**Product**
A four-axis SCARA robot arm on a table-top column.

**Who needs it, and why**
Laboratories store plates and boxes in tall shelves beside their instruments. Staff now fetch and stack them by hand. One arm should serve every shelf in front of it and to both sides.

**Targets**
- Payload 6 kg, gripper included; reach 600 mm from first joint to tool axis
- Vertical travel 600 mm at 1000 mm/s; tool face down to 50 mm above the table
- Half turn of the loaded, stretched arm within 1.5 s
- Repeatability ±0.05 mm
- Tool folds back to within 100 mm of the first joint, and turns a full turn either way
- Shelf entry: within 180 mm of the tool axis, the stretched arm is at most 75 mm high, tool face included

**Limits**
- Height 1150 mm, base 330 x 300 mm
- Mass 50 kg, so that two people can place it
- No cable or hose outside the arm

**Interfaces**
- Tool: ISO 9409-1-31.5-4-M5, and six M6 on a 60 mm circle; 24 V signals and air at the tool
- Table: M8 screws, drilled to suit
- Supply: 48 V DC, 1000 W; 4 mm air tube
- EtherCAT, Ethernet, RS-485, RS-232; three inputs and three outputs at 24 V

**Safety**
- Two-channel emergency stop
- The load stays up when power fails, and can be let down slowly afterwards

**Environment**
Indoor laboratory, dry, light dust, people close by.

**Volume and making**
- 300 a year. Customers will also order other vertical travels, so a new height mustn't need new tooling
- The maker is a machining and sheet-metal shop: no moulds or casting patterns, small batches, assembly by hand

**Design reasoning**

## What the shelves ask for

I estimate the moving parts at 17.3 kg. With the payload the lift carries 23.3 kg x 9.81 = 229 N.

Stretched out, the payload puts 6 x 9.81 x 0.6 = 35 N m on the shoulder's bearing, and the links bring that to about 63 N m. About the shoulder, payload and links have some 3.3 kg m² before the rotors are counted. ±0.05 mm at 600 mm is 0.005° at the shoulder.

## How to get 600 mm of height

| Choice | Option | Result |
|---|---|---|
| Layout | Fixed arm, sliding spindle at the tool | A 600 mm spindle stands up above the forearm when raised; it can't enter a 75 mm gap |
| | Arm on top of a two-part telescopic post | The closed post is over 600 mm tall under the arm; the tool can't get down to 50 mm |
| | **Whole arm on a carriage, fixed column** | Only a flat forearm enters the shelf |
| Lift | Toothed belt straight to the carriage | 229 N x 19.1 mm (24 teeth) = 4.4 N m: a 1.27 N m motor needs a gearbox |
| | **Ball screw, 20 mm lead** | 229 x 0.02 / 2π = 0.73 N m; 1000 mm/s at 3000 rpm |
| Lift motor | In line on top of the screw | The head plate's top is at 1016 mm; a 140 mm motor on it makes 1156 mm before any cover, over the limit |
| | **Beside the screw, belted 1 to 1** | Column stays 1030 mm high, plus the brake on the screw's upper end |

A 10 mm lead would need 6000 rpm.

## Column and lift

An extruded spine, 112 x 98.5 mm, carries two size 20 rails 88 mm apart. The overhanging arm puts about 90 N m on the four blocks. Their rows are 152 mm apart, so each block takes roughly 300 N against a rating of 17.8 kN. The rails are there for stiffness.

The lift's motor can give 350 N rated and 1050 N peak against 229 N; its drive is set to at most 430 N upward and 50 N downward. Its 2 N m brake holds the 0.73 N m of the load. Two buffers stand 2 mm beyond the lower end of travel and two 3 mm beyond the upper. At full speed the mass brings 12 J, the screw 5 J, pulleys and rotor about 3 J and the weight 5 J over 20 mm; a pair is rated for 28 J.

Two 16 mm cheeks carry the shoulder out through slots either side of a front strip. The strip is free over about 900 mm. With 100 N at its middle, 1.5 mm steel gives about 4 mm and aluminium about 12 mm. Screw heads on the carriage pass 8 mm behind, so it is steel.

## Three joints with lines through the middle

Since no line may hang outside, shoulder and elbow have hollow strain wave reducers with their own crossed roller bearings.

- **Shoulder:** a frameless 0.75 N m motor on the axis, 80 to 1. 0.75 x 80 x 70 % = 42 N m, limited to the reducer's 34; peak 74 N m. 180°/s takes 2400 rpm.
- **Elbow:** a 0.25 N m motor. I allow 0.3 N m for drag at the reducer's input, so on the axis the motor's rated torque wouldn't keep it turning. A 20 to 48 tooth belt comes first: (0.25 x 2.4 - 0.3) x 50 x 90 % = 13.5 N m. The belt's stretch counts only a fiftieth at the joint.
- **Wrist:** the same flat motor and two belt stages, 2.5 x 4.8 = 12 to 1: 0.25 x 12 x 90 % = 2.7 N m. A 6 kg box 200 mm square has 0.04 kg m², so it reaches 720°/s in about 0.2 s. The drive caps the torque at 5 N m for the belts.

The forearm hangs under the upper arm, so it folds beneath it. The wrist motor lies flat with its pinion pointing down, which keeps the forearm 58 mm high.

## Materials and making at 300 a year

| Pieces | Material | Process, and what it asks |
|---|---|---|
| Spine, column shell | 6063-T6 | Extruded, cut to the travel ordered; screw ports are in the section, rail seats milled |
| Base, head plate, cap, carriage, cheeks | 6061-T6 | Milled |
| Shoulder housing, both arms | 6061-T6 | Pocketed from solid; most deep corners 10 mm radius |
| Motor case, end cap, neck, elbow hub | 6061-T6 | Turned, then drilled or milled |
| Shoulder rotor shaft | 7075-T6 | Turned |
| Motor shafts, countershaft, tool flange | Stainless 303 | Turned, milled |
| Elbow and wrist pulleys | 6061-T6 | Turned, hobbed |
| Front strip, socket panel | Steel S355 | Laser, press brake |
| Lids, rear box, access panel, cable bridges | 5052-H32 | Laser; some bent |
| Bearing keeper | Stainless 304 | Laser |
| Cable sleeves | Acetal | Turned |

**Bought:** rails, ball screw, lift servo, reducers, frameless motors, encoders, four drives, belts, small pulleys, bearings, slip ring, energy chain, buffers, connectors, and the battery pack with its charger.

## Power, bus and air to the tool

Inside the column the lines run in a chain of 50 mm bend radius. They pass through one cheek, down the shoulder's bore, along the upper arm and down the elbow's bore. Acetal sleeves, which turn only with the links, keep them off the spinning shafts, and clamps on both sides of shoulder and elbow keep the twist off the plugs. A slip ring in the wrist passes eight circuits and air.

On a stop, the controller brakes all axes under power. After 0.4 s two relays remove torque, open the 48 V and cut the current to the lift's brake, which then holds. A button then releases the brake with the motor's phases shorted.

## Assembly and service

1. Build the screw, its bearings and the motor on one bridge; lower the spine over it and dowel the bridge to the rail seats.
2. Fit carriage, head plate and power board. Tighten the nut's bracket last, at the foot of the travel, so that it lines up on the screw.
3. Hang shoulder, upper arm and forearm in turn; feed the lines and test with the column open.
4. Fit strip, shell and covers.

The sockets stand on the base and the power board on the spine, so rear box and shell come off with every lead in place. The shell needs a metre of headroom, so the lift belt is changed through a side hatch.

## Check against the brief

- **Payload 6 kg:** drives sized for it; the reducers' bearing moments need checking with their supplier, and a loaded run is to be tested.
- **Reach:** met, 315 + 285 = 600 mm.
- **Vertical travel:** met, 600 mm.
- **Vertical speed:** 3000 rpm gives 1000 mm/s; to be tested, since a screw this long may whirl.
- **Lowest tool face:** met, 29 mm.
- **Half turn:** about 1.35 s at rated torque with an allowance for rotors; to be tested.
- **Repeatability:** to be tested. At the shoulder motor the allowance is 0.005° x 80 = 0.4°.
- **Folding:** met in front of the column, 79 mm at 166°. With the shoulder beyond about ±48°, and sooner with a wide load, folding toward the column would strike it, so the controller bars that.
- **Tool rotation:** met, two turns either way.
- **Shelf entry:** met, 62 mm high up to 217 mm from the tool axis.
- **Height and base:** met as drawn, 1030 mm and 300 x 270 mm. The brake on the screw's upper end, with its cover, may add at most 1150 - 1030 = 120 mm.
- **Mass:** estimated at 39 to 44 kg; to be weighed.
- **No outside lines:** met on the arm.
- **Tool and table interfaces:** met; both tool patterns fit on a 74 mm flange, and eight 9 mm holes in the base take M8 screws.
- **Supply:** not shown yet in continuous duty: an estimated 18 A x 48 V plus 72 W for the 24 V side is 936 W before its converter's loss, so the draw is to be measured. Met at peaks by a setting: the drives could reach 32 A, or 1.5 kW, so the controller sets their limits and the pace of each move to draw at most (1000 - 72) / 48 = 19 A together, which leaves 16 W for that loss. How much that slows combined moves is to be tested.
- **Networks, inputs, outputs and air:** provided; communication to be tested.
- **Stop:** to be tested.
- **Holding:** missed if the lift's belt fails, since the brake acts through it; with the belt whole, to be tested.
- **People close by:** missed until a safety scanner is chosen and its distance set.
- **Lowering:** to be tested. The brake's release needs 24 V made from the supply, so with a dead supply alone the load would stay up. A 48 V, 1 Ah battery pack therefore comes in the box, with a plug for the power socket and a charger on which it is kept. The 24 V side takes at most 72 W, so 48 Wh last over half an hour. With the stop pressed, I expect the arm to sink at about 70 mm/s, which takes 9 s for 600 mm. The release button and the sensor that guards against a failed belt must both work with the controller dead.
- **Volume and other travels:** met; no moulds, and the extrusions are cut to length. A longer screw whirls sooner, so the speed for each longer travel is to be worked out.

**What the layout leaves open**
- The elbow's stop guards the wiring. ±166° leaves no room for pads, so it won't take a strike at full speed. Before release, either a stronger stop must be worked out, or a pad in the room that ±162° would give; that still folds to 98 mm.
- The wrist has no stop; its two turns are a software limit. Past them the slip ring simply keeps turning.
- The column's slots are open to dust. The rail blocks rely on their own wipers, and the nut must be ordered with some. Whether that is enough for the laboratory's light dust is to be tested.
## An arm that can drop or crush

- The lift's brake acts through the belt. If the belt fails, arm and load drop, since a 20 mm lead doesn't hold itself. It must sit on the screw's upper end, with a sensor there that drops it and bars its release when the belt fails; this adds height, and the fall until it grips is to be tested. Still to be worked out are the torque that catches a falling arm, the brake's seat and cover, and the sensor's circuit.
- The lift's 1050 N peak and the arm's weight, pressed onto a shelf at full reach, would put about 700 N m on the shoulder. So the lift's drive is set to at most 50 N downward and 430 N upward. Pressing down then puts (50 + 229) x 0.6 - 63 = 104 N m on the shoulder, and pressing up (430 - 229) x 0.6 + 63 = 184 N m, which the reducer's supplier must confirm. The 20 J at full speed are those of 40 kg, so stopping a descent in 0.2 s takes 40 x 5 + 229 = 429 N. A strike at speed loads the shoulder more; to be tested.
- The lift can still crush hands, at a shelf or in the column's slots: a safety scanner must trip both stop channels before anyone is within reach, at a distance to be worked out from the stopping time.

The model that follows has no brake on the screw, with its sensor, no scanner and no battery pack yet. All three hold up release.

design.py (build123d, millimetres) builds the pieces and their assembly, and ends with product, the parts list, where each made piece names the folder of its shop programs. Its other words: bodies: what moves as one, the first standing still; joins: how the copies of a body hold; joints: a tree, each at 0 in the pose drawn; couples: gears, screws, belts and cables; cables: drawn only; order: each copy with the way it comes from, and how far; show: about six seconds of the product at work; stands: false if it is held, hung or bolted down; mounted: what a wall, door or bench holds; bends: pressed aside as the other moves; carries: the load of its use; yearly: how many are made in a year; spec: the ratings, loads, sizes and flows of such a product; drives: what moves each axis; tools: tool points with their payload; unit: two parts of one bought reducer or screw. Part 1 of 5:

FILE: design.py
"""A four-axis SCARA arm that rides on a lifting column. Reach 600, stroke 600, payload 6 kg."""

import functools
import math

from build123d import *


UP, DOWN, FRONT, BACK, NEAR, FAR = (0, 0, 1), (0, 0, -1), (-1, 0, 0), (1, 0, 0), (0, -1, 0), (0, 1, 0)
ON, UNDER = (Align.CENTER, Align.CENTER, Align.MIN), (Align.CENTER, Align.CENTER, Align.MAX)
FLIP = Rot(180, 0, 0)

# ---------------------------------------------------------------- shop standards
PITCH = {2.5: 0.45, 3: 0.5, 4: 0.7, 5: 0.8, 6: 1}  # ISO 261, coarse
CORE = {2.5: 2.05, 3: 2.5, 4: 3.3, 5: 4.2, 6: 5}
CLEAR = {2.5: 2.9, 3: 3.4, 4: 4.5, 5: 5.5, 6: 6.6}  # ISO 273, medium
SINK_D = {2.5: 5, 3: 6.5, 4: 8, 5: 9.5, 6: 11}
CAP_HEAD = {2.5: (4.5, 2), 3: (5.5, 2.5), 4: (7, 3), 5: (8.5, 4), 6: (10, 5)}  # ISO 4762: head, key
DOME_HEAD = {2.5: (4.7, 1.5, 1.5), 3: (5.7, 1.65, 2), 4: (7.6, 2.2, 2.5)}  # ISO 7380: head, height, key
FLAT_HEAD = 6.72  # ISO 10642 M3
LEAD_IN = 0.5
SLIP, MILLED_SLIP = 0.04, 0.12  # play of a spigot in its H7 bore: turned, and where one of the two is milled
PIN_PRESS, STOP_PRESS = 0.02, 0.03  # reamed holes under their pins
RING_PRESS, SMALL_PRESS = 0.01, 0.006  # an N7 seat or m5 journal at its bearing; a k5 journal of 8 mm
HUB_SLIP, FLOAT, SHIM_T = 0.02, 0.5, 0.3  # play of a pulley or a floating ring, its room to float, shims that take up a seat's depth
CORNER = 10  # upright corners of deep pockets
SHEET, LID_T, BOARD_T = 1.52, 3.04, 1.6
RIM, LID_GAP, LID_EDGE = 1.2, 0.4, 7.5  # rim round a lid, play in it, lid screws from the outside


def spots(points, way):
    """Places on a face that looks toward way."""
    return [Location(Plane(origin=point, z_dir=way)) for point in points]


def polar(radius, angle):
    return radius * math.cos(math.radians(angle)), radius * math.sin(math.radians(angle))


def ring(radius, angles, z, way, x=0):
    return spots([(x + u, v, z) for u, v in (polar(radius, a) for a in angles)], way)


def evenly(count, first=0):
    return [first + k * 360 / count for k in range(count)]


def both(*values):
    return [side * value for value in values for side in (1, -1)]


# ---------------------------------------------------------------- axes
UPPER_L, FORE_L = 315, 285
SHOULDER_X, CARRIAGE_Z = -168, 671
LIFT_RANGE = [-417, 183]
SHOULDER_SWING, ELBOW_SWING, WRIST_SWING = 90, 166, 720
JOINT_R = 68  # shoulder housing, neck, upper arm and the forearm's root
JOINT_GAP = 1
# Zero: a blade lines up two notches across the shoulder's seam. The elbow has the same on its far side, the wrist a pin hole, and the lift is set down on a gauge block
MARK_W, MARK_DEPTH, MARK_H, SHOULDER_MARK, ELBOW_MARK = 2, 2, 1.5, 180, 90
ZERO_PIN_D, ZERO_PIN_Y, ZERO_PIN_HOLE = 3, 30, 6

# ---------------------------------------------------------------- base and column
BASE_L, BASE_W, BASE_T, BASE_R = 300, 270, 12, 8
ANCHOR_EDGE, ANCHOR_ALONG = 10, 32
ANCHOR_D, ANCHOR_SINK_D, ANCHOR_SINK, ANCHOR_PIN_D = 9, 14, 7, 4  # M8 table bolts
COLUMN_W, COLUMN_H, COLUMN_R = 170, 1004, 5
FACE = COLUMN_W / 2
COLUMN_TOP = BASE_T + COLUMN_H
SHELL_WALL, LIP_T, OPENING_W = 3, 5, 122
SHELL_PORT, SHELL_BOSS, PORT_SLIT = 78, 73, 2  # corner screw ports
SHELL_PORTS = [(x, y) for x in both(SHELL_PORT) for y in both(SHELL_PORT)]
SHELL_GAP, SHELL_PIN, SHELL_PIN_HOLE = 0.5, (4, 16), 10  # the shell hangs from the cap and sits over four pins
LAND_T, LAND_W = 5, 8  # thicker strips of its wall take the M4 threads
CAP_W, CAP_T, CAP_R, CAP_EDGE = 176, 14, 4, 1
CAP_POCKET, CAP_SINK = (132, 112, 8), 6
STRIP_W, STRIP_D, STRIP_SLOT = 55, 14, 1.2
CLOSURE_H, CLOSURE_D, CLOSURE_Y0, CLOSURE_Y1 = 99, 12, 28, 59.5
PANEL_W, PANEL_H, PANEL_T, PANEL_X, PANEL_Z = 122, 110, 2.28, -7, 71
PANEL_FIELD, PANEL_PITCH = (110, 88, 0.5), (113, 100)
PANEL_WINDOW = (104, 84)
BOX_W, BOX_H, BOX_POST = 136, 172, 35
# The sockets stand on the base and the power board on the spine, so rear box and shell come off with every lead in place
SHELL_NOTCH, BOX_NOTCH = (132, 170), (108, 56)
INLET_W, INLET_H, INLET_FOOT, INLET_GAP, INLET_BOLT = 126, 62, 22, 0.4, (-13, 57)
SOCKET_D, SOCKET_HOLE_D, SOCKET_PITCH, SOCKET_ROWS = 16, 16.3, 26, (54, 28)
SOCKET_Y = [k * SOCKET_PITCH for k in (-1.5, -0.5, 0.5, 1.5)]

# Spine: a closed 6063 section with two legs that carry the rails
HEAD_T = 14
SPINE_H = COLUMN_H - HEAD_T
SPINE_TOP = BASE_T + SPINE_H
SEAT_X, WEB_X, SPINE_BACK = -18, 9, 78
SPINE_Y, CHANNEL_Y, SPINE_WALL, SEAT_T = 56, 33, 4, 8
DATUM_H, SEAT_STOCK = 2.5, 0.5
SPINE_PORTS = [(x, y) for x in (1, 35, 70) for y in both(48)]
PORT_R = 6
BELT_NOTCH_H, MOTOR_WINDOW_W, MOTOR_WINDOW_H, WINDOW_R = 66, 66, 215, 7
BELT_HATCH = (9, 62), (28, 64)  # behind the access panel: the lift's belt is checked, tightened and changed through it
WAY_X, PLUG_Z, PLUG_WINDOW, CROSSING_Z, CROSSING_D = 52.5, 148, (21, 40), 480, 20
SPINE_PIN, SPINE_PIN_X, SPINE_PIN_HOLE = (4, 16), -14, 10  # a round pin and a diamond pin at each milled end
DIAMOND_PLAY, DIAMOND_LAND, DIAMOND_FLANK = 0.03, 1, 30  # a diamond head takes up about 0.05 either way in the distance of two holes
DIAMOND_COLLAR, DIAMOND_RECESS = (2, 1), (2.4, 1.3)  # over the pin's diameter, and high: the collar lies captive in a recess of the joint's face

# Profile rails of size 20 with standard blocks, ISO 12090
RAIL_Y, RAIL_L, RAIL_Z, RAIL_PITCH, RAIL_HOLES = 44, 880, 556, 60, 15
RAIL_W, RAIL_H, RAIL_WAIST, RAIL_SINK = 20, 17.5, 14.6, 8.5
BLOCK_H, BLOCK_GAP, BLOCK_W, BLOCK_L, BLOCK_STEEL, BLOCK_HOLES, BLOCK_THREAD = 30, 4.6, 44, 77.5, 50.5, (36, 32), 6
BLOCK_Z = 76
BLOCK_X = SEAT_X - BLOCK_H

# Lift drive: ball screw 20 x 20, belted one to one to a servo of frame 60
SCREW_X, SCREW_D, SCREW_LEAD, SCREW_L = -20, 20, 20, 917
JOURNAL_D, JOURNAL_L, JOURNAL_THREAD, DRIVE_END_D, DRIVE_END_L, TOP_JOURNAL_L = 15, 31, 12, 12, 28, 12.5
SCREW_BEARING = (15, 32, 9)  # 7002 and 6002
THRUST_SEAT = 2 * SCREW_BEARING[2] + SHIM_T
NUT_D, NUT_L, NUT_FLANGE_D, NUT_FLANGE_T, NUT_FLATS, NUT_PCD, NUT_ANGLES = 39, 55, 62, 10, 41, 50, (60, 120, 240, 300)
NUT_Z, BRACKET_H, BRACKET_W, BRACKET_BACK = -20, 50, 62, 26
BRIDGE_W, BRIDGE_UNDER, BRIDGE_SEAT, BRIDGE_TOP = 64, 54, 62, 76
BRIDGE_NOSE, BRIDGE_END, BRIDGE_LIP_D, BRIDGE_FRONT = 24, 97, 28, -28
EAR_T, EAR_Y, EAR_H, EAR_CORNER, EAR_PITCH = 10, 53, 32, 5, 20  # the bridge hangs on the rails' own seats
COVER_W, COVER_T, COVER_PITCH = 46, 4.76, 34
SERVO_W, SERVO_L, SERVO_PILOT, SERVO_PCD, SERVO_SHAFT_D, SERVO_SHAFT_L = 60, 140, 50, 70, 14, 30
TENSION = 1.5  # a motor or countershaft slides this far each way to tighten its belt
SCREW_Z = BASE_T + BRIDGE_TOP
FOOT_W, FOOT_H, FOOT_T, FOOT_POCKET = 112, 95, 33, (76, 68, 25)
FOOT_X = -FACE + SHEET
BUFFER_X, BUFFER_Y, BUFFER_D, BUFFER_L, BUFFER_STUD = -60.5, 46, 20, 30, 10  # a pair takes 25 J in 20 mm, and the blocks stay on their rails
HEAD_FRONT, HEAD_W, HEAD_NOSE_W, HEAD_WINDOW = -70.5, 144, 36, (48, 64)

# Carriage and cheeks
CARRIAGE_H, CHEEK_Y, CHEEK_T, CHEEK_FRONT = 230, 50, 16, -80
CARRIAGE_W, CARRIAGE_T, RIB_W, RIB_H = 136, 10, 8, 14
CHEEK_BACK = BLOCK_X - CARRIAGE_T
CHEEK_SCREW_Z, CHEEK_BOLT_Z, CHEEK_PIN_Z = both(60, 100), both(35), 22
RIB_LEAD_IN, FORK_PLAY, FORK_SHIM = 1, 0.5, (17, 12)  # the near rib is the datum, and shims fill the play at the far one
HANGER_Z, HANGER_SLOT = 76, (8, 7)  # two dowels in slots of the cheeks set the shoulder's height
WAY_W, WAY_H, WAY_Z = 9, 32, -4  # cable way through cheek, plate and housing
HEAD_SINK, BLOCK_SINK, CHEEK_SINK, CAN_SINK = {5: 5.4, 6: 6.4}, 5.2, 6.5, 2.7  # depths of counterbores

# Energy chain, 15 x 16 inside, hanging; it bends the power cable to 7.7 diameters and the bus to 10
CHAIN_X, CHAIN_Y, CHAIN_R, CHAIN_T, CHAIN_W, CHAIN_PITCH = -37.5, 69.25, 50, 19, 24, 20
CHAIN_BAR, CHAIN_SIDE, CHAIN_PLATE = 2, 4, 1.5  # each side is an inner and an outer link plate
CHAIN_RUNS, CHAIN_FIXED_Z, CHAIN_MOVING_Z, TONGUE_L, TONGUE_T, TONGUE_HOLES = 344, 410, -150, 20, 6, (5, 15)
ANGLE_FOOT, ANGLE_W, ANGLE_T, ANGLE_L = 31.75, 19.05, 3.175, 30
CHAIN_BLOCK_W, CHAIN_BLOCK_L, CHAIN_BLOCK_HOLES = 9.525, 80, (43, 73)
RISER_X, RISER_Y, RISER_CLIP_Y, RISER_CLIP_Z, CLIP_T = 77, (62.5, 68.5), 51.5, (250, 400), 0.8  # power and air rise behind the chain

# ---------------------------------------------------------------- shoulder
HOUSING_H, HOUSING_BACK, PLATE_T, PLATE_EDGE = 92, 70, 10, 1.5
HOUSING_Z = CARRIAGE_Z - HOUSING_H / 2
PLATE_X = SHOULDER_X + HOUSING_BACK
CHEEK_NOSE = PLATE_X + PLATE_T
BAND_Z, BAND_H, BAND_END = 65, 6, 15
BAND_T, BAND_PLAY, GROOVE_H, GROOVE_RUN_OUT = 4, 0.25, 6.35, 16
GROOVE_END = BAND_END - math.sqrt(GROOVE_RUN_OUT**2 - (GROOVE_RUN_OUT - BAND_T) ** 2)
HOUSING_FLOOR, HOUSING_ROOM_R, HOUSING_SIDE, HOUSING_CORNER, HOUSING_REAR = 15, 57, 6, 17, 8
LED_ANGLES = [180 + k * 22.5 for k in both(0.5, 1.5, 2.5, 3.5)]
LIGHT_R0, LIGHT_R1, LIGHT_SPAN, LIGHT_POST_R, LIGHT_POST, LIGHT_ANGLES = 42, 56, 168, 50, 45, (135, 180, 225)
LIGHT_PLUG_ANGLE = 247.5
NECK_H = 43
# Stops: a hardened pin in a polyurethane bush meets a lug, 1.5 to 2 degrees beyond each end of the range
STOP_PIN_D, STOP_PIN_L, STOP_OUT, STOP_BUSH, LUG_CORNER = 10, 26, 12, (14, 11), 5
STOP_R, NECK_LUG_W, HUB_STOP_R, HUB_LUG_W = 56.5, 12, 50.5, 7
STOP_PAD, STOP_PAD_ANGLE = (24, 14, 12), 111  # before each lug of the neck; it takes 19 J in 8 mm, before the arm reaches the column

# Hollow strain wave units, sizes 20 and 17
UNIT_20 = dict(od=95, ft=8, pcd=84, body=74, depth=25.5, out=19, length=51.5, bore=21, shaft=26, out_d=62, out_pcd=46, out_n=8, out_m=4, in_d=34, in_pcd=27.5)
UNIT_17 = dict(od=84, ft=7, pcd=74, body=64, depth=28.5, out=20, length=56.5, bore=19, shaft=24, out_d=54, out_pcd=40, out_n=12, out_m=3, in_d=32, in_pcd=25.5)
SHOULDER_RATIO, ELBOW_RATIO = 80, 50
REGISTER, INPUT_REGISTER = 2, 3
# Frameless motors 70 x 10 and 50 x 8
KIT_70 = dict(od=70, stack=10, ends=5, gap_d=51, bore=40, rim=2)
KIT_50 = dict(od=50, stack=8, ends=4, gap_d=35, bore=26, rim=1.6)
BOND, ROTOR_BOND = 0.05, 0.03

# Shoulder motor; heights from the reducer's seat
SEAT_DROP = 18
CASE_PILOT_R, CASE_FLANGE_R, CASE_FLANGE_T, CASE_R, CASE_H, CASE_BOLT_R = 48, 56, 6.5, 42, 57, 52
CASE_FLANGE_Z = SEAT_DROP + HOUSING_FLOOR
CASE_FLANGE_TOP = CASE_FLANGE_Z + CASE_FLANGE_T
STACK_Z, ORING_Z, ORING_CORD, ORING_GROOVE = 39, 14, 1.5, (2, 1.15)
ROTOR_BEARING, ROTOR_BEARING_Z, ROTOR_TOP, ROTOR_COLLAR_R = (35, 47, 7), 56, 67.5, 22  # 6807
END_CAP_T, END_CAP_R, END_CAP_TOP, END_CAP_BOLT_R, END_CAP_POST_R = 5, 34, 68.5, 38.5, 29
LEAD_ANGLE, LEAD_D, RING_DRIVE_POST = 130, 6, 6
ENCODER_RING_R, ENCODER_RING_H, ENCODER_HUB_R = 22, 4, 19  # the ring's hub stands on the bearing's inner ring alone
INPUT_20 = UNIT_20["length"] - UNIT_20["out"] - 1
INPUT_17 = UNIT_17["length"] - UNIT_17["out"] - 1

# Neck and elbow hub, inside
NECK_OUTPUT_Z = NECK_H + JOINT_GAP - SEAT_DROP - UNIT_20["out"]
NECK_SPIGOT_R, NECK_SPIGOT, NECK_WELL_R, NECK_LEDGE, NECK_WALL, NECK_BOLT_R = 50, 4, 51, 30, 3.5, 59
HUB_Z, HUB_R, HUB_SPIGOT_R, HUB_SPIGOT, HUB_WELL_R, HUB_LEDGE, HUB_ROOM_R, HUB_BOLT_R = 34, 61.5, 46, 3, 44, 12, 58.5, 54
BOLT_ANGLES, SCALLOP_ANGLES, SCALLOP_R = both(25, 75, 125), both(50, 100), 49
DOWEL_D, DOWEL_L = 5, 12
DOWEL_SLOT = 7  # of two dowels in spine or housing, the far one stands in a hole and the near one in a level slot of this length
HOUSING_PIN_HOLE = 7
SLEEVE_WALL, SLEEVE_FLANGE_R, SLEEVE_FLANGE_T, SLEEVE_BOLT_R, SHOULDER_SLEEVE_L, ELBOW_SLEEVE_L = 1.5, 16.5, 2.5, 13, 112, 80

# ---------------------------------------------------------------- arms
UPPER_H, FORE_H, TIP_R = 72, 58, 46
UPPER_LID_X, FORE_LID_X, HORN_X = (-60, -162, -264), (-55, -164, -273), -40
UPPER_WALL, UPPER_FLOOR, UPPER_DECK, UPPER_DOOR, UPPER_SINK = 5, 5, 14, 72, 20
FORE_WALL, FORE_FLOOR, FORE_PAD, FORE_SHELF, CHANNEL_W, FORE_SINK = 4, 4, 10, 23, 60, 8
BOSS_IN, RIB_T = 11, 6  # lid bosses from the outside, ribs between them
UPPER_WELL_END, UPPER_SPINE_W, CHANNEL_END, FORE_WELL = -255, 52, -243, (-78, -192)
ELBOW_DRIVE_X, WRIST_DRIVE_X, FORE_CLAMP_X, UPPER_CLAMP_Y = -225, -218, -68, 41
DRIVE_SIZE, DRIVE_PITCH, CLAMP_PITCH, CLAMP_H, CLAMP_GAP, CLAMPED = (30, 44, 16), 36, 21, 7.5, 15, 2.5
# Over each joint a bridge clamps the harness and keeps it off what spins; distances from the joint's axis
CROSS_T, CROSS_EDGE, CROSS_CLAMP_X, CROSS_POST_X, CROSS_POST_Y, CROSS_W, CROSS_ARM = 3.04, 17, 26, 38, 32, 32, 10
SHOULDER_POST, ELBOW_POST = 50, 40
FLANGE_R, FLANGE_OUT = 37, 4

# Flat servo of elbow and wrist; heights from its back
CAN_R, CAN_H, CAN_FLOOR, CAN_BOSS_R, CAN_BOLT_R, CAN_STACK_Z, CAN_LEAD_Z = 30, 23, 3, 11, 27.5, 8, 5.5
MOTOR_BEARING, MOTOR_LIP_D, BACK_BEARING_Z, FRONT_BEARING_Z = (8, 16, 5), 13.5, 2.5, 21  # 688
MOTOR_FLANGE_W, MOTOR_FLANGE_T, MOTOR_SLOT_X, MOTOR_SLOT_Y = 82, 5, 16, 35
MOTOR_FACE = CAN_H + MOTOR_FLANGE_T
MOTOR_SHAFT_END, SHAFT_FLAT, HUB_GAP, ENCODER_BOLT_R, MAGNET = 45, 0.5, 0.5, 14, (6, 2.5)
ELBOW_MOTOR_Z, PILLAR_D = 10, 10

# Belts: pitch, land under the pitch line, back over it, half a tooth; groove depth, mouth and floor
HTD5 = dict(pitch=5, land=0.57, back=1.17, tooth=[(0.6, 1.9), (1.3, 1.1), (1.55, 0)], groove=(2.16, 3.25, 2))
HTD3 = dict(pitch=3, land=0.38, back=0.8, tooth=[(0.35, 1.15), (0.75, 0.65), (0.95, 0)], groove=(1.28, 2.05, 1.2))
LIFT_BELT = dict(form=HTD5, driven=24, driver=24, teeth=50, width=15)
ELBOW_BELT = dict(form=HTD3, driven=48, driver=20, teeth=171, width=9)
WRIST_BELT = dict(form=HTD3, driven=72, driver=15, teeth=125, width=15)
COUNTER_BELT = dict(form=HTD3, driven=40, driver=16, teeth=67, width=9)
# Pulleys: a flange is its diameter and its thickness at the hub and at the far end. Each belt has a side without one, over which it goes on
SCREW_PULLEY = dict(form=HTD5, teeth=24, face=20, flange=(0, 0, 0), hub=(27, 8), bore=12, key=(4, 1.8), screw=(5, 5))
SERVO_PULLEY = dict(SCREW_PULLEY, face=17, flange=(42, 1.5, 1.5), bore=14, key=(5, 2.3))
ELBOW_PINION = dict(form=HTD3, teeth=20, face=10.3, flange=(22, 1.2, 1.2), hub=(0, 0), bore=8, key=None, screw=(3, 3))
WRIST_PINION = dict(form=HTD3, teeth=16, face=10, flange=(18, 1, 0), hub=(16, 4.5), bore=8, key=None, screw=(3, 3))
COUNTER_WHEEL = dict(form=HTD3, teeth=40, face=10, flange=(42, 0, 1.2), hub=(20, 5.5), bore=8, key=None, screw=(4, 5))
COUNTER_PINION = dict(form=HTD3, teeth=15, face=16.5, flange=(17, 1, 1), hub=(0, 0), bore=6, key=None, screw=(3, 3))
ELBOW_PULLEY_HUB_R, ELBOW_PULLEY_WEB, ELBOW_PULLEY_ROOM_R, ELBOW_TEETH_Z, ELBOW_PULLEY_H = 19, 11, 16.5, 7, 18

# Wrist; heights from the forearm's underside
FLANGE_T, LABYRINTH = 10, (0.5, 1)
TOOL_PILOT, TOOL_PCD, TOOL_PCD_6 = (20, 6), 31.5, 60  # ISO 9409-1-31.5-4-M5, and six M6 round it
WRIST_BEARING, WRIST_BEARING_Z, WRIST_LIP_D = (30, 42, 7), 9, 38.6  # 71806
WRIST_TEETH_Z, WRIST_PULLEY_TOP, WRIST_HUB_R, WRIST_NUT = 30.5, 41, 18.5, (30, 40, 5.5)
WRIST_RIM_TOP, WRIST_RIM_R = 47, 26  # the rim stands round the lock nut and its socket spanner
WRIST_KEY, WRIST_KEY_Z = (3, 10, 1.8), 32
WRIST_BORE_R, WRIST_BORE_Z, SLIP_RING_D, SLIP_ROTOR_D = 11.5, 12, 22, 10
SLIP_NOSE = 18  # the rotor's oblong end, by which the flange turns it
KEEPER_R, KEEPER_T, KEEPER_BOLT_R = 29.5, 1.9, 25
TAB_T, TAB_POST, TAB_X, TAB_Y, SLIP_BOLT_Y = 3.04, 25, 35, 37, 25
HOLDER_L, HOLDER_W, HOLDER_H, HOLDER_FOOT, HOLDER_GAP, HOLDER_SLOT_X = 28, 46, 25.5, 6, 28, 7  # the posts hold the cap clear of the pinion's flange
HOLDER_CAP_T, HOLDER_CAP_SINK, HOLDER_HOLE_X, HOLDER_PIN = 5.5, 3.2, 7, (3, 10)
GUARD_Y, GUARD_T, GUARD_H = 22, 1.5, 12  # two fins keep the harness off the counter wheel
COUNTER_BEARING, COUNTER_BEARING_Z, COUNTER_COLLAR_Z, COUNTER_FOOT_Z = (6, 13, 5), 48.5, 29.5, 6  # 686

# Boards and the lift's electrics
POWER_BOARD, POWER_PITCH, POWER_Z = (100, 96), (78, 86), 125
CONTROL_BOARD, CONTROL_PITCH, CONTROL_Z = (82, 130), (46, 100), 300
ELECTRICS_X, BOARD_POST = 35, 6
BOX_X = SPINE_BACK + BOARD_POST + BOARD_T + BOX_POST  # inside of the rear box's back
BOX_D = BOX_X - FACE
LIFT_DRIVE_SIZE, LIFT_DRIVE_PITCH, LIFT_DRIVE_AT = (50, 80, 22), (34, 72), (3, 71)
RESISTOR_SIZE, RESISTOR_PITCH, RESISTOR_AT = (40, 110, 15), 100, (20, 440)
PLUG_SIZE, PLUG_FACE, PLUG_FLANGE_T, PLUG_PITCH, PLUG_OUTLET = (14, 26, 22), 50, 4, 19, (-19, 15)
# Sockets on the boards: where each stands along its edge, from the board's middle
POWER_SOCKET_X = {"stop": -13, "supply": 13, "button": 29}
POWER_SOCKET_Y = {"lift": -30, "phases": -14, "control": 4, "controller": 26, "arm": -15}
CONTROL_SOCKET_X = {"supply": 26.5, "serial": 8.2, "signal": -8, "ethernet": -23.3, "ethercat": -34.5}
CONTROL_LIFT_Y, CONTROL_ARM_X = -28, WAY_X - ELECTRICS_X


def pitch_r(form, teeth):
    return teeth * form["pitch"] / (2 * math.pi)


def span(belt):
    """Distance between the axes of a belt's pulleys, and the slope of its runs."""
    r1, r2 = pitch_r(belt["form"], belt["driven"]), pitch_r(belt["form"], belt["driver"])
    slope = 0
    for _ in range(8):
        centres = (belt["teeth"] * belt["form"]["pitch"] - math.pi * (r1 + r2) - 2 * slope * (r1 - r2)) / (2 * math.cos(slope))
        slope = math.asin((r1 - r2) / centres)
    return centres, slope


def mesh(belt, turn):
    """With a groove of the driven pulley at turn: where the belt's first tooth lies, and where the driver has a groove."""
    centres, slope = span(belt)
    r1, r2, pitch = pitch_r(belt["form"], belt["driven"]), pitch_r(belt["form"], belt["driver"]), belt["form"]["pitch"]
    first = (math.pi / 2 - slope - math.radians(turn)) * r1 % pitch
    return first, math.degrees(math.pi / 2 - slope - (first - centres * math.cos(slope)) / r2) % (360 / belt["driver"])


def pulley_l(pulley):
    return pulley["hub"][1] + sum(pulley["flange"][1:]) + pulley["face"]


def belt_line(pulley):
    return pulley["hub"][1] + pulley["flange"][1] + pulley["face"] / 2


def flank(x):
    """Half the forearm's width at x."""
    slope = math.asin((JOINT_R - TIP_R) / FORE_L)
    return JOINT_R / math.cos(slope) + x * math.tan(slope)


SERVO_X = span(LIFT_BELT)[0]
ELBOW_MOTOR_X = span(ELBOW_BELT)[0] - UPPER_L
COUNTER_X = span(WRIST_BELT)[0] - FORE_L
WRIST_MOTOR_X = COUNTER_X + span(COUNTER_BELT)[0]
COUNTER_TURN = mesh(WRIST_BELT, 0)[1]
HUB_OUTPUT_Z = FORE_H + JOINT_GAP - UNIT_17["out"] - HUB_Z

# ---------------------------------------------------------------- hole patterns, each in the frame of the piece that the screws pass through
CORNERS = [(sx, sy) for sx in (1, -1) for sy in (1, -1)]
ANCHORS = spots([(sx * (BASE_L / 2 - a), sy * (BASE_W / 2 - b), BASE_T) for sx, sy in CORNERS for a, b in ((ANCHOR_EDGE, ANCHOR_ALONG), (ANCHOR_ALONG, ANCHOR_EDGE))], UP)
ANCHOR_PINS = spots([(sx * (BASE_L / 2 - ANCHOR_EDGE), sy * (BASE_W / 2 - ANCHOR_EDGE), BASE_T) for sx, sy in CORNERS], UP)
SPINE_FEET = spots([(x, y, 0) for x, y in SPINE_PORTS], DOWN)
SHELL_FEET = spots([(x, y, SHELL_GAP) for x, y in SHELL_PORTS], DOWN)
SHELL_PINS = spots([(x, y, BASE_T) for x, y in SHELL_PORTS], UP)
SPINE_PINS = spots([(SPINE_PIN_X, y, 0) for y in both(RAIL_Y)], DOWN)
EAR_BOLTS = spots([(SEAT_X - SCREW_X - EAR_T, y, BRIDGE_UNDER + EAR_H / 2 + z) for y in both(RAIL_Y) for z in both(EAR_PITCH / 2)], FRONT)
EAR_PINS = spots([(SEAT_X - SCREW_X - EAR_T, y, BRIDGE_UNDER + EAR_H / 2) for y in both(RAIL_Y)], FRONT)
FOOT_FEET = spots([(FOOT_T / 2, y, 0) for y in both(25)], DOWN)
RAIL_BOLTS = spots([(0, (k - (RAIL_HOLES - 1) / 2) * RAIL_PITCH, RAIL_H) for k in range(RAIL_HOLES)], UP)
RAILS = [Location(Plane(origin=(SEAT_X, y, RAIL_Z), x_dir=NEAR, z_dir=FRONT)) for y in both(RAIL_Y)]
BLOCKS = [rail * Pos(0, CARRIAGE_Z - RAIL_Z + z, 0) for rail in RAILS for z in both(BLOCK_Z)]
BLOCK_BOLTS = spots([(-CARRIAGE_T, y + v, z + u) for y in both(RAIL_Y) for z in both(BLOCK_Z) for u in both(BLOCK_HOLES[0] / 2) for v in both(BLOCK_HOLES[1] / 2)], FRONT)
BRACKET_BOLTS = spots([(-CARRIAGE_T, y, NUT_Z + z) for y in both(25) for z in (22, 42)], FRONT)
NUT_BOLTS = ring(NUT_PCD / 2, NUT_ANGLES, 0, DOWN)
HANGER_PINS = spots([(-CARRIAGE_T, y, HANGER_Z) for y in both(CHEEK_Y)], FRONT)
CHAIN_BLOCK_BOLTS = spots([(-4, CHAIN_BLOCK_W, z) for z in CHAIN_BLOCK_HOLES], FAR)
CHAIN_HEAD_BOLTS = spots([(-CHAIN_BLOCK_W, CHAIN_BLOCK_W / 2, z) for z in TONGUE_HOLES], FRONT)
ANGLE_CHAIN_BOLTS = spots([(ANGLE_T, CHAIN_Y - SPINE_Y, -z) for z in TONGUE_HOLES], BACK)
ANGLE_BOLTS = spots([(26, ANGLE_T, z) for z in (-7, 7 - ANGLE_L)], FAR)
COVER_BOLTS = spots([(x, y, COVER_T) for x in both(COVER_PITCH / 2) for y in both(COVER_PITCH / 2)], UP)
SERVO_BOLTS = ring(SERVO_PCD / 2, evenly(4, 45), 0, UP)
BUFFER_SPOTS = [(BUFFER_X, y) for y in both(BUFFER_Y)]
HEAD_BOLTS = spots([(x, y, HEAD_T) for x, y in SPINE_PORTS], UP)
CAP_TIES = [(0, y) for y in both(64)]
CAP_BOLTS = spots([(x, y, CAP_T) for x, y in SHELL_PORTS + CAP_TIES], UP)
STRIP_LOW, STRIP_HIGH = [(0, 9), (0, 67)], [(y, COLUMN_H - 5) for y in both(10.5)]
STRIP_BOLTS = spots([(0, y, z) for y, z in STRIP_LOW + STRIP_HIGH], FRONT)
CLOSURE_Y, CLOSURE_BOLT_Z = (CLOSURE_Y0 + CLOSURE_Y1) / 2, 9
PANEL_BOLTS = spots([(x, y, PANEL_T) for x in both(PANEL_PITCH[0] / 2) for y in both(PANEL_PITCH[1] / 2)], UP)
BOX_BOLTS = spots([(SHEET, y, POWER_Z - BASE_T + z) for y in both(POWER_PITCH[0] / 2) for z in both(POWER_PITCH[1] / 2)], BACK)
INLET_BOLTS = spots([(INLET_BOLT[0], y, SHEET) for y in both(INLET_BOLT[1])], UP)
SOCKETS = spots([(0, y, z - BASE_T) for z in SOCKET_ROWS for y in SOCKET_Y], BACK)
POWER_BOLTS = spots([(x, y, 0) for x in both(POWER_PITCH[0] / 2) for y in both(POWER_PITCH[1] / 2)], UP)
CONTROL_BOLTS = spots([(x, y, 0) for x in both(CONTROL_PITCH[0] / 2) for y in both(CONTROL_PITCH[1] / 2)], UP)
LIFT_DRIVE_BOLTS = spots([(x, y, 0) for x in both(LIFT_DRIVE_PITCH[0] / 2) for y in both(LIFT_DRIVE_PITCH[1] / 2)], UP)
RESISTOR_BOLTS = spots([(0, y, 0) for y in both(RESISTOR_PITCH / 2)], UP)
PLUG_BOLTS = spots([(0, y, 0) for y in both(PLUG_PITCH / 2)], UP)
CHEEK_SCREW_X = -RIB_H / 2
CHEEK_BOLTS = spots([(0, 0, z) for z in CHEEK_BOLT_Z], BACK)
CASE_BOLTS = ring(CASE_BOLT_R, evenly(8, 22.5), CASE_FLANGE_TOP, UP)
LIGHT_POSTS = ring(LIGHT_POST_R, LIGHT_ANGLES, 0, UP)
END_CAP_BOLTS = ring(END_CAP_BOLT_R, evenly(4, 45), CASE_H + END_CAP_T, UP)
RING_DRIVE_POSTS = ring(END_CAP_POST_R, evenly(3, 60), 0, UP)
READER_BOLTS = ring(END_CAP_POST_R, both(25), 0, UP)
SHOULDER_LID_BOLTS = ring(JOINT_R - LID_EDGE, both(135), 0, UP) + spots([(HOUSING_BACK - LID_EDGE, y, 0) for y in both(JOINT_R - LID_EDGE)], UP)
SLEEVE_BOLTS = ring(SLEEVE_BOLT_R, (0, 180), 0, DOWN)
NECK_BOLTS = ring(NECK_BOLT_R, BOLT_ANGLES, 0, DOWN)
HUB_BOLTS = ring(HUB_BOLT_R, BOLT_ANGLES, 0, DOWN)
UPPER_LID_BOLTS = spots([(x, y, 0) for x in UPPER_LID_X for y in both(JOINT_R - LID_EDGE)], UP)
FORE_LID_BOLTS = spots([(x, y, 0) for x in FORE_LID_X for y in both(flank(x) - LID_EDGE)], UP)
CAN_BOLTS = ring(CAN_BOLT_R, evenly(4, 45), MOTOR_FACE, UP)
ENCODER_BOLTS = ring(ENCODER_BOLT_R, (0, 180), 0, DOWN)
MOTOR_SLOTS = spots([(x, y, 0) for x in both(MOTOR_SLOT_X) for y in both(MOTOR_SLOT_Y)], UP)
HOLDER_SLOTS = spots([(x, y, 0) for x in both(HOLDER_SLOT_X) for y in both(MOTOR_SLOT_Y)], UP)
HOLDER_BOLTS = spots([(side * HOLDER_HOLE_X, side * (HOLDER_W + HOLDER_GAP) / 4, 0) for side in (1, -1)], UP)
HOLDER_PINS = spots([(-side * HOLDER_HOLE_X, side * (HOLDER_W + HOLDER_GAP) / 4, 0) for side in (1, -1)], UP)
# A diamond pin's lands stand square to the line between it and its round pin
DIAMOND = Pos(SPINE_PIN_X, -RAIL_Y, 0)
HOLDER_DIAMOND = Pos(HOLDER_PINS[1].position) * Rot(0, 0, math.degrees(math.atan2(HOLDER_HOLE_X, HOLDER_PINS[0].position.Y)))
DRIVE_BOLTS = spots([(0, y, 0) for y in both(DRIVE_PITCH / 2)], UP)
CLAMP_BOLTS = spots([(0, y, 0) for y in both(CLAMP_PITCH / 2)], UP)
CROSS_POSTS = spots([(CROSS_POST_X, y, 0) for y in both(CROSS_POST_Y)], UP)
KEEPER_BOLTS = ring(KEEPER_BOLT_R, evenly(4, 45), 0, UP)
TAB_POSTS = spots([(TAB_X, y, 0) for y in both(TAB_Y)], UP)
SLIP_BOLTS = spots([(0, y, 0) for y in both(SLIP_BOLT_Y)], UP)

# ---------------------------------------------------------------- frames
ON_BASE = Pos(0, 0, BASE_T)
BRIDGE = Pos(SCREW_X, 0, BASE_T)
SCREW = Pos(SCREW_X, 0, SCREW_Z)
SERVO = BRIDGE * Pos(SERVO_X, 0, BRIDGE_SEAT)
FOOT = Pos(FOOT_X, 0, BASE_T)
HEAD = Pos(0, 0, SPINE_TOP)
STRIP = Pos(-FACE, 0, BASE_T)
PANEL = Pos(PANEL_X, -FACE, PANEL_Z) * Rot(90, 0, 0)
BOX = Pos(BOX_X, 0, BASE_T)
INLET = BOX * Pos(-INLET_GAP, 0, 0)
POWER = Location(Plane(origin=(SPINE_BACK, 0, POWER_Z), x_dir=FAR, z_dir=BACK))
CONTROL = Pos(ELECTRICS_X, -SPINE_Y, CONTROL_Z) * Rot(90, 0, 0)
LIFT_DRIVE = Pos(LIFT_DRIVE_AT[0], -SPINE_Y, LIFT_DRIVE_AT[1]) * Rot(90, 0, 0)
RESISTOR = Pos(RESISTOR_AT[0], -SPINE_Y, RESISTOR_AT[1]) * Rot(90, 0, 0)
PLUG = Pos(WAY_X, -PLUG_FACE, PLUG_Z) * Rot(90, 0, 0)
ANGLE = Pos(CHAIN_X + 2 * CHAIN_R - (CHAIN_T + TONGUE_T) / 2, SPINE_Y, CHAIN_FIXED_Z) * Rot(0, 180, 0)
CLIPS = [Pos(SPINE_BACK, RISER_CLIP_Y, z) for z in RISER_CLIP_Z]
CARRIAGE = Pos(BLOCK_X, 0, CARRIAGE_Z)
NUT = Pos(SCREW_X, 0, CARRIAGE_Z + NUT_Z)
CHAIN_BLOCK = Pos(CHAIN_X - (CHAIN_T + TONGUE_T) / 2, CARRIAGE_W / 2, CARRIAGE_Z + CHAIN_MOVING_Z)
CHEEKS = [Pos(CHEEK_BACK, y, CARRIAGE_Z) for y in both(CHEEK_Y)]
SHOULDER = Pos(SHOULDER_X, 0, HOUSING_Z)
CASE = SHOULDER * Pos(0, 0, -SEAT_DROP)
NECK = SHOULDER * Pos(0, 0, -JOINT_GAP - NECK_H)
UPPER = NECK * Pos(0, 0, -UPPER_H)
ELBOW = UPPER * Pos(-UPPER_L, 0, 0)
ELBOW_MOTOR = UPPER * Pos(ELBOW_MOTOR_X, 0, ELBOW_MOTOR_Z)
FORE = ELBOW * Pos(0, 0, -JOINT_GAP - FORE_H)
HUB = FORE * Pos(0, 0, HUB_Z)
WRIST_MOTOR = FORE * Pos(WRIST_MOTOR_X, 0, FORE_SHELF + MOTOR_FACE) * FLIP
COUNTER = FORE * Pos(COUNTER_X, 0, 0)
WRIST = FORE * Pos(-FORE_L, 0, 0)


# ---------------------------------------------------------------- features
def moved(frame, places, out=0):
    """The places in another frame, and out along their own axes."""
    return [frame * place * Pos(0, 0, out) for place in places]


def lifted(places, out):
    return moved(Location(), places, out)


def drilled(places, d, depth):
    with Locations(*places):
        Cylinder(d / 2, depth, align=UNDER, mode=Mode.SUBTRACT)


def collar_recess(place, pin):
    drilled([place], pin[0] + DIAMOND_RECESS[0], DIAMOND_RECESS[1])


def tapped(places, size, depth, blind=True):
    drilled(places, size, depth)
    if blind:
        drilled(places, CORE[size], depth + 2 * PITCH[size])


def counterbored(places, size, depth, sink):
    drilled(places, CLEAR[size], depth)
    drilled(places, SINK_D[size], sink)


def bored(places, d, depth):
    """An H7 seat with its lead-in."""
    drilled(places, d, depth)
    with Locations(*places):
        Cone(d / 2, d / 2 + LEAD_IN, LEAD_IN, align=UNDER, mode=Mode.SUBTRACT)


def slab(xs, ys, zs, mode=Mode.ADD):
    with Locations((min(xs), min(ys), min(zs))):
        Box(max(xs) - min(xs), max(ys) - min(ys), max(zs) - min(zs), align=Align.MIN, mode=mode)


def patch(xs, ys, r=0, mode=Mode.ADD):
    """A rectangle between two x and two y, with corners of radius r."""
    with Locations((sum(xs) / 2, sum(ys) / 2)):
        w, h = abs(xs[1] - xs[0]), abs(ys[1] - ys[0])
        RectangleRounded(w, h, r, mode=mode) if r else Rectangle(w, h, mode=mode)


def chamfered(profile):
    """The corners (r, z) of a turned profile; a third number is a chamfer there."""
    points = []
    for k, (r, z, *size) in enumerate(profile):
        for other in (profile[k - 1], profile[(k + 1) % len(profile)]) if size else ():
            share = size[0] / math.dist((r, z), other[:2])
            points.append((r + (other[0] - r) * share, z + (other[1] - z) * share))
        if not size:
            points.append((r, z))
    return points


def half_section(profile):
    with BuildSketch(Plane.XZ) as section:
        Polygon(*chamfered(profile), align=None)
    return section.sketch


def link_outline(length, root_r, tip_r, inset=0, between=None, r=CORNER):
    """A link from above, inset from its outside; between two x it is a bay with round corners."""
    r0, r1, slope = root_r - inset, tip_r - inset, math.degrees(math.asin((root_r - tip_r) / length))
    (x0, y0), (x1, y1) = polar(r0, 90 + slope), polar(r1, 90 + slope)
    with BuildSketch() as outline:
        with BuildLine():
            ThreePointArc((x0, -y0), (r0, 0), (x0, y0))
            Line((x0, y0), (x1 - length, y1))
            ThreePointArc((x1 - length, y1), (-length - r1, 0), (x1 - length, -y1))
            Line((x1 - length, -y1), (x0, -y0))
        make_face()
        if between:
            patch(between, both(2 * root_r), mode=Mode.INTERSECT)
            fillet([v for v in outline.vertices() if any(abs(v.X - x) < 0.001 for x in between)], r)
    return outline.sketch


def lid_outline(length, tip_r, inset, cut_r):
    """An arm's lid: it ends in two horns beside the joint at the arm's root."""
    with BuildSketch() as outline:
        add(link_outline(length, JOINT_R, tip_r, inset))
        patch((HORN_X + RIM - inset, -2 * length), both(2 * JOINT_R), mode=Mode.INTERSECT)
        Circle(cut_r, mode=Mode.SUBTRACT)
        fillet(outline.vertices().group_by(Axis.X)[-1], 3.5 + RIM - inset)
    return outline.sketch


def housing_outline(inset=0, r=0):
    with BuildSketch() as outline:
        Circle(JOINT_R - inset)
        patch((0, HOUSING_BACK - inset), both(JOINT_R - inset))
        if r:
            fillet(outline.vertices().group_by(Axis.X)[-1], r)
    return outline.sketch


def band_outline(play=0):
    """The light band's groove from above; it runs out in an arc at both ends."""
    inner = JOINT_R - BAND_T
    with BuildSketch() as outline:
        add(housing_outline())
        patch((GROOVE_END, 2 * JOINT_R), both(2 * JOINT_R), mode=Mode.SUBTRACT)
        with Locations(*[(GROOVE_END, y) for y in both(inner + GROOVE_RUN_OUT)]):
            Circle(GROOVE_RUN_OUT - play)
        add(housing_outline(), mode=Mode.INTERSECT)
        add(housing_outline(BAND_T - play), mode=Mode.SUBTRACT)
    return outline.sketch


def zero_mark(x, z, angle):
    """A notch in the rim of the joint at x, from above."""
    with BuildSketch(Plane.XY.offset(z)) as notch:
        with Locations(Pos(x, 0) * Location(polar(JOINT_R, angle), angle)):
            SlotOverall(2 * MARK_DEPTH, MARK_W)
    return notch.sketch


def dowel_slot(place):
    """A level slot in a face across x: it sets a dowel's height, and leaves it free sideways."""
    x, y, z = place.position
    with BuildSketch(Plane.YZ.offset(x)) as slot:
        with Locations((y, z)):
            SlotOverall(DOWEL_SLOT, DOWEL_D + SLIP)
    return slot.sketch


def toothed(form, teeth):
    """A pulley's teeth from above, with a groove on +x."""
    # The belts' round grooves have straight flanks here, as a stock hob cuts them
    tip, (depth, mouth, floor) = pitch_r(form, teeth) - form["land"], form["groove"]
    with BuildSketch() as wheel:
        Circle(tip)
        with PolarLocations(tip, teeth):
            Polygon((0.2, mouth / 2 + 0.05), (-depth, floor / 2), (-depth, -floor / 2), (0.2, -mouth / 2 - 0.05), align=None, mode=Mode.SUBTRACT)
    return wheel.sketch


def folded(points, r):
    """The section of a sheet whose outside runs through points, bent to the inner radius r; the sheet lies to the left."""
    with BuildSketch() as section:
        with BuildLine():
            FilletPolyline(*points, radius=r + SHEET)
            offset(amount=SHEET, side=Side.LEFT)
        make_face()
    return section.sketch


def unit_bolts(unit, out=0):
    return ring(unit["pcd"] / 2, evenly(12), -out, DOWN)


def output_bolts(unit, z, way):
    return ring(unit["out_pcd"] / 2, evenly(unit["out_n"]), z, way)


def input_bolts(unit, z, way):
    return ring(unit["in_pcd"] / 2, evenly(6), z, way)


# ================================================================ column
def make_base_plate():
    with BuildPart() as plate:
        with BuildSketch():
            RectangleRounded(BASE_L, BASE_W, BASE_R)
        extrude(amount=BASE_T)
        drilled(ANCHORS, ANCHOR_D, BASE_T)
        drilled(ANCHORS, ANCHOR_SINK_D, ANCHOR_SINK)
        drilled(ANCHOR_PINS, ANCHOR_PIN_D, BASE_T)
        counterbored(SPINE_FEET, 6, BASE_T, HEAD_SINK[6])
        drilled(SHELL_PINS, SHELL_PIN[0] - PIN_PRESS, BASE_T)
        drilled(SPINE_PINS, SPINE_PIN[0] - PIN_PRESS, BASE_T)
        collar_recess(ON_BASE * DIAMOND, SPINE_PIN)
        counterbored(moved(Pos(FOOT_X, 0, 0), FOOT_FEET), 5, BASE_T, HEAD_SINK[5])
        tapped(moved(INLET, INLET_BOLTS, -SHEET), 4, 8)
    return plate.part


def spine_section():
    """The extrusion, with stock on both rail seats and a datum edge beside each."""
    inner = SPINE_Y - SPINE_WALL
    with BuildSketch() as room:
        patch((WEB_X + SPINE_WALL, SPINE_BACK - SPINE_WALL), both(inner))
        for side in (1, -1):
            patch((SEAT_X + SEAT_T, WEB_X + 2 * SPINE_WALL), (side * (CHANNEL_Y + SPINE_WALL), side * inner))
        with Locations(*SPINE_PORTS):
            Circle(PORT_R, mode=Mode.SUBTRACT)
        for x, y in SPINE_PORTS:
            patch((x - PORT_R, x + PORT_R), (y, math.copysign(SPINE_Y, y)), mode=Mode.SUBTRACT)
        with Locations(*SPINE_PORTS):
            Circle(CORE[6] / 2)
        for x, y in SPINE_PORTS:
            patch((x - PORT_SLIT / 2, x + PORT_SLIT / 2), (y, y - math.copysign(PORT_R + 1, y)))
    with BuildSketch() as section:
        patch((SEAT_X - SEAT_STOCK, SPINE_BACK), both(SPINE_Y))
        fillet(section.vertices().group_by(Axis.X)[-1], 3)
        patch((SEAT_X - 10, WEB_X), both(CHANNEL_Y), 2, mode=Mode.SUBTRACT)
        for side in (1, -1):
            patch((SEAT_X - DATUM_H, SEAT_X), (side * (RAIL_Y + RAIL_W / 2 - SEAT_STOCK), side * SPINE_Y))
        add(room.sketch, mode=Mode.SUBTRACT)
    return section.sketch


SPINE = ON_BASE.inverse()
SPINE_SIDE_HOLES = moved(SPINE, moved(CONTROL, CONTROL_BOLTS) + moved(LIFT_DRIVE, LIFT_DRIVE_BOLTS) + moved(RESISTOR, RESISTOR_BOLTS))
SPINE_CABLE_HOLES = [spots([(WAY_X, side * SPINE_Y, CROSSING_Z - BASE_T)], (0, side, 0))[0] for side in (-1, 1)]
SPINE_HEADS = spots([(x, y, SPINE_H) for x, y in SPINE_PORTS], UP)

SPINE_DOWEL_HOLE, SPINE_DOWEL_SLOT = moved(SPINE * BRIDGE, EAR_PINS, -EAR_T)
PORT_THREAD, HATCH_DEPTH = 18, 14


def make_spine():
    with BuildPart() as spine:
        extrude(spine_section(), amount=SPINE_H)
        slab((SEAT_X - 10, SEAT_X), both(RAIL_Y + RAIL_W / 2), (0, SPINE_H), Mode.SUBTRACT)  # rail seats
        with BuildSketch(Plane.YZ.offset(SEAT_X)):  # the drive bridge passes under the web
            patch(both(CHANNEL_Y), (-20, BELT_NOTCH_H), WINDOW_R)
        extrude(amount=WEB_X + SPINE_WALL - SEAT_X, mode=Mode.SUBTRACT)
        with BuildSketch(Plane.YZ.offset(SPINE_BACK)):  # window behind the lift motor
            patch(both(MOTOR_WINDOW_W / 2), (-20, MOTOR_WINDOW_H), CORNER)
        extrude(amount=-SPINE_WALL, mode=Mode.SUBTRACT)
        with BuildSketch(Plane.XZ.offset(SPINE_Y)):  # belt hatch, and the window of the motor's plug
            patch(*BELT_HATCH, WINDOW_R)
            with Locations((WAY_X, PLUG_Z - BASE_T)):
                RectangleRounded(*PLUG_WINDOW, WINDOW_R)
        extrude(amount=-HATCH_DEPTH, mode=Mode.SUBTRACT)
        tapped([p for rail in RAILS for p in moved(SPINE * rail, RAIL_BOLTS, -RAIL_H)] + moved(SPINE * BRIDGE, EAR_BOLTS, -EAR_T), 5, SEAT_T, blind=False)
        drilled([SPINE_DOWEL_HOLE], DOWEL_D, SEAT_T)
        extrude(dowel_slot(SPINE_DOWEL_SLOT), amount=SEAT_T, mode=Mode.SUBTRACT)
        tapped(SPINE_FEET + SPINE_HEADS, 6, PORT_THREAD, blind=False)
        drilled(SPINE_PINS + moved(Pos(0, 0, SPINE_H) * FLIP, SPINE_PINS), SPINE_PIN[0], SPINE_PIN_HOLE)
        tapped(SPINE_SIDE_HOLES + spots([clip.position for clip in moved(SPINE, CLIPS)], BACK), 3, 6)
        tapped(moved(SPINE * POWER, POWER_BOLTS), 3, SPINE_WALL, blind=False)
        tapped(moved(SPINE * ANGLE, ANGLE_BOLTS, -ANGLE_T), 4, SPINE_WALL, blind=False)
        drilled(SPINE_CABLE_HOLES, CROSSING_D, SPINE_WALL)
    return spine.part


def shell_section():
    with BuildSketch() as room:
        patch((LIP_T - FACE, FACE - SHELL_WALL), both(FACE - SHELL_WALL))
        for sx, sy in CORNERS:
            patch((sx * SHELL_BOSS, sx * COLUMN_W), (sy * SHELL_BOSS, sy * COLUMN_W), 4, mode=Mode.SUBTRACT)
        for x, y in SHELL_PORTS:
            with Locations(Location((x, y), math.degrees(math.atan2(-y, -x)))):
                Circle(CORE[5] / 2)
                Rectangle(8, PORT_SLIT, align=(Align.MIN, Align.CENTER))
        patch((-COLUMN_W, 0), both(OPENING_W / 2))
        with Locations(*[(PANEL_X + x, -FACE) for x in both(PANEL_PITCH[0] / 2)]):
            RectangleRounded(LAND_W, 2 * LAND_T, 1, mode=Mode.SUBTRACT)
    with BuildSketch() as section:
        RectangleRounded(COLUMN_W, COLUMN_W, COLUMN_R)
        add(room.sketch, mode=Mode.SUBTRACT)
        fillet([v for v in section.vertices() if abs(abs(v.Y) - OPENING_W / 2) < 0.001], 1)
    return section.sketch


SHELL_HEADS = spots([(x, y, COLUMN_H) for x, y in SHELL_PORTS], UP)


def make_column_shell():
    with BuildPart() as shell:
        extrude(Pos(0, 0, SHELL_GAP) * shell_section(), amount=COLUMN_H - SHELL_GAP)
        with BuildSketch(Plane(ON_BASE.inverse() * PANEL)):
            RectangleRounded(*PANEL_WINDOW, 6)
        extrude(amount=-SHELL_WALL, mode=Mode.SUBTRACT)
        with BuildSketch(Plane.YZ.offset(FACE)):
            patch(both(SHELL_NOTCH[0] / 2), (-20, SHELL_NOTCH[1]), 5)
        extrude(amount=-SHELL_WALL, mode=Mode.SUBTRACT)
        drilled(SHELL_FEET, CLEAR[SHELL_PIN[0]], SHELL_PIN_HOLE)
        tapped(SHELL_HEADS, 5, PORT_THREAD, blind=False)
        tapped(moved(ON_BASE.inverse() * PANEL, PANEL_BOLTS, -PANEL_T), 4, LAND_T, blind=False)
    return shell.part


def make_head_plate():
    with BuildPart() as plate:
        with BuildSketch() as outline:
            patch((HEAD_FRONT, SPINE_BACK), both(HEAD_W / 2))
            patch((FOOT_X, 0), both(HEAD_NOSE_W / 2))
            fillet([v for v in outline.vertices() if abs(v.X - FOOT_X) < 0.001], 2)
            fillet([v for v in outline.vertices() if v.X > FOOT_X + 5], 7)
            with Locations((ELECTRICS_X, 0)):
                RectangleRounded(*HEAD_WINDOW, CORNER, mode=Mode.SUBTRACT)
        extrude(amount=HEAD_T)
        bored(spots([(SCREW_X, 0, HEAD_T)], UP), SCREW_BEARING[1], COLUMN_TOP - SCREW_Z - SCREW_L + 2 * FLOAT)  # the bearing floats both ways
        drilled(spots([(SCREW_X, 0, HEAD_T)], UP), BRIDGE_LIP_D, HEAD_T)
        counterbored(HEAD_BOLTS, 6, HEAD_T, HEAD_SINK[6])
        tapped(spots([(x, y, HEAD_T) for x, y in CAP_TIES], UP), 5, HEAD_T, blind=False)
        tapped(spots([(x, y, HEAD_T) for x, y in BUFFER_SPOTS], UP), 6, HEAD_T, blind=False)
        drilled(SPINE_PINS, SPINE_PIN[0] - PIN_PRESS, HEAD_T)
        collar_recess(DIAMOND * FLIP, SPINE_PIN)
        tapped(spots([(FOOT_X, y, z - SPINE_H) for y, z in STRIP_HIGH], FRONT), 2.5, 8)
    return plate.part


def make_top_cap():
    with BuildPart() as cap:
        with BuildSketch():
            RectangleRounded(CAP_W, CAP_W, CAP_R)
        extrude(amount=CAP_T)
        chamfer(cap.faces().sort_by(Axis.Z)[-1].edges(), CAP_EDGE)
        with BuildSketch():
            RectangleRounded(*CAP_POCKET[:2], CORNER)
        extrude(amount=CAP_POCKET[2], mode=Mode.SUBTRACT)
        counterbored(CAP_BOLTS, 5, CAP_T, CAP_SINK)
    return cap.part


STRIP_RELIEF, STRIP_NECK_W = 2, 47


def make_front_strip():
    """Of steel: it spans the whole stroke freely, and a hand may lean on it."""
    half = STRIP_W / 2
    with BuildPart() as strip:
        extrude(Pos(0, 0, CLOSURE_H + STRIP_RELIEF) * folded([(STRIP_D, half), (0, half), (0, -half), (STRIP_D, -half)], SHEET), amount=COLUMN_H - CLOSURE_H - STRIP_RELIEF, dir=UP)
        slab((0, SHEET), both(half), (0, CLOSURE_H))  # the tongue between the closures
        slab((0, SHEET), both(STRIP_NECK_W / 2), (CLOSURE_H, CLOSURE_H + STRIP_RELIEF))
        drilled(STRIP_BOLTS[:len(STRIP_LOW)], CLEAR[2.5], SHEET)
        with BuildSketch(Plane.YZ):  # slots take up the sawn length of the spine
            with Locations(*STRIP_HIGH):
                SlotCenterToCenter(STRIP_SLOT, CLEAR[2.5], rotation=90)
        extrude(amount=SHEET, mode=Mode.SUBTRACT)
    return strip.part


def make_slot_closure():
    with BuildPart() as closure:
        extrude(Plane.XZ * folded([(CLOSURE_D, CLOSURE_H), (0, CLOSURE_H), (0, 0)], SHEET), amount=(CLOSURE_Y1 - CLOSURE_Y0) / 2, both=True)
        drilled(spots([(0, 0, CLOSURE_BOLT_Z)], FRONT), CLEAR[4], SHEET)
    return closure.part


def make_front_foot():
    """Stands behind strip and closures, and carries the lower buffers."""
    with BuildPart() as foot:
        slab((0, FOOT_T), both(FOOT_W / 2), (0, FOOT_H))
        with BuildSketch(Plane.YZ.offset(FOOT_T)):
            with Locations((0, FOOT_H - FOOT_POCKET[1] / 2 - 8)):
                RectangleRounded(*FOOT_POCKET[:2], CORNER)
        extrude(amount=-FOOT_POCKET[2], mode=Mode.SUBTRACT)
        tapped(FOOT_FEET, 5, 12)
        tapped(spots([(x - FOOT_X, y, FOOT_H) for x, y in BUFFER_SPOTS], UP), 6, 12)
        tapped(spots([(0, y, z) for y, z in STRIP_LOW], FRONT), 2.5, 5.6)
        tapped(spots([(0, y, CLOSURE_BOLT_Z) for y in both(CLOSURE_Y)], FRONT), 4, 9)
    return foot.part


def make_access_panel():
    with BuildPart() as panel:
        with BuildSketch():
            RectangleRounded(PANEL_W, PANEL_H, 3)
        extrude(amount=PANEL_T)
        with BuildSketch(Plane.XY.offset(PANEL_T)):
            RectangleRounded(*PANEL_FIELD[:2], 3.5)  # the field's corners are round
        extrude(amount=-PANEL_FIELD[2], mode=Mode.SUBTRACT)
        drilled(PANEL_BOLTS, CLEAR[4], PANEL_T)
    return panel.part


BOX_SIDE_H = BOX_H - 2 * SHEET - 1
BOX_TOP_W = BOX_W - 4 * SHEET - 2


def make_rear_box():
    half = BOX_W / 2
    with BuildPart() as box:
        extrude(folded([(-BOX_D, -half), (SHEET, -half), (SHEET, half), (-BOX_D, half)], SHEET), amount=BOX_SIDE_H, dir=UP)
        extrude(Plane.XZ * folded([(SHEET, BOX_SIDE_H), (SHEET, BOX_H), (-BOX_D, BOX_H)], SHEET), amount=BOX_TOP_W / 2, both=True)
        slab((0, SHEET), both(BOX_NOTCH[0] / 2), (0, BOX_NOTCH[1]), Mode.SUBTRACT)  # round the sockets
        drilled(BOX_BOLTS, CLEAR[3], SHEET)
    return box.part


def make_socket_panel():
    with BuildPart() as panel:
        extrude(Plane.XZ * folded([(-INLET_FOOT, 0), (0, 0), (0, INLET_H)], SHEET), amount=INLET_W / 2, both=True)
        drilled(SOCKETS, SOCKET_HOLE_D, SHEET)
        drilled(INLET_BOLTS, CLEAR[4], SHEET)
    return panel.part
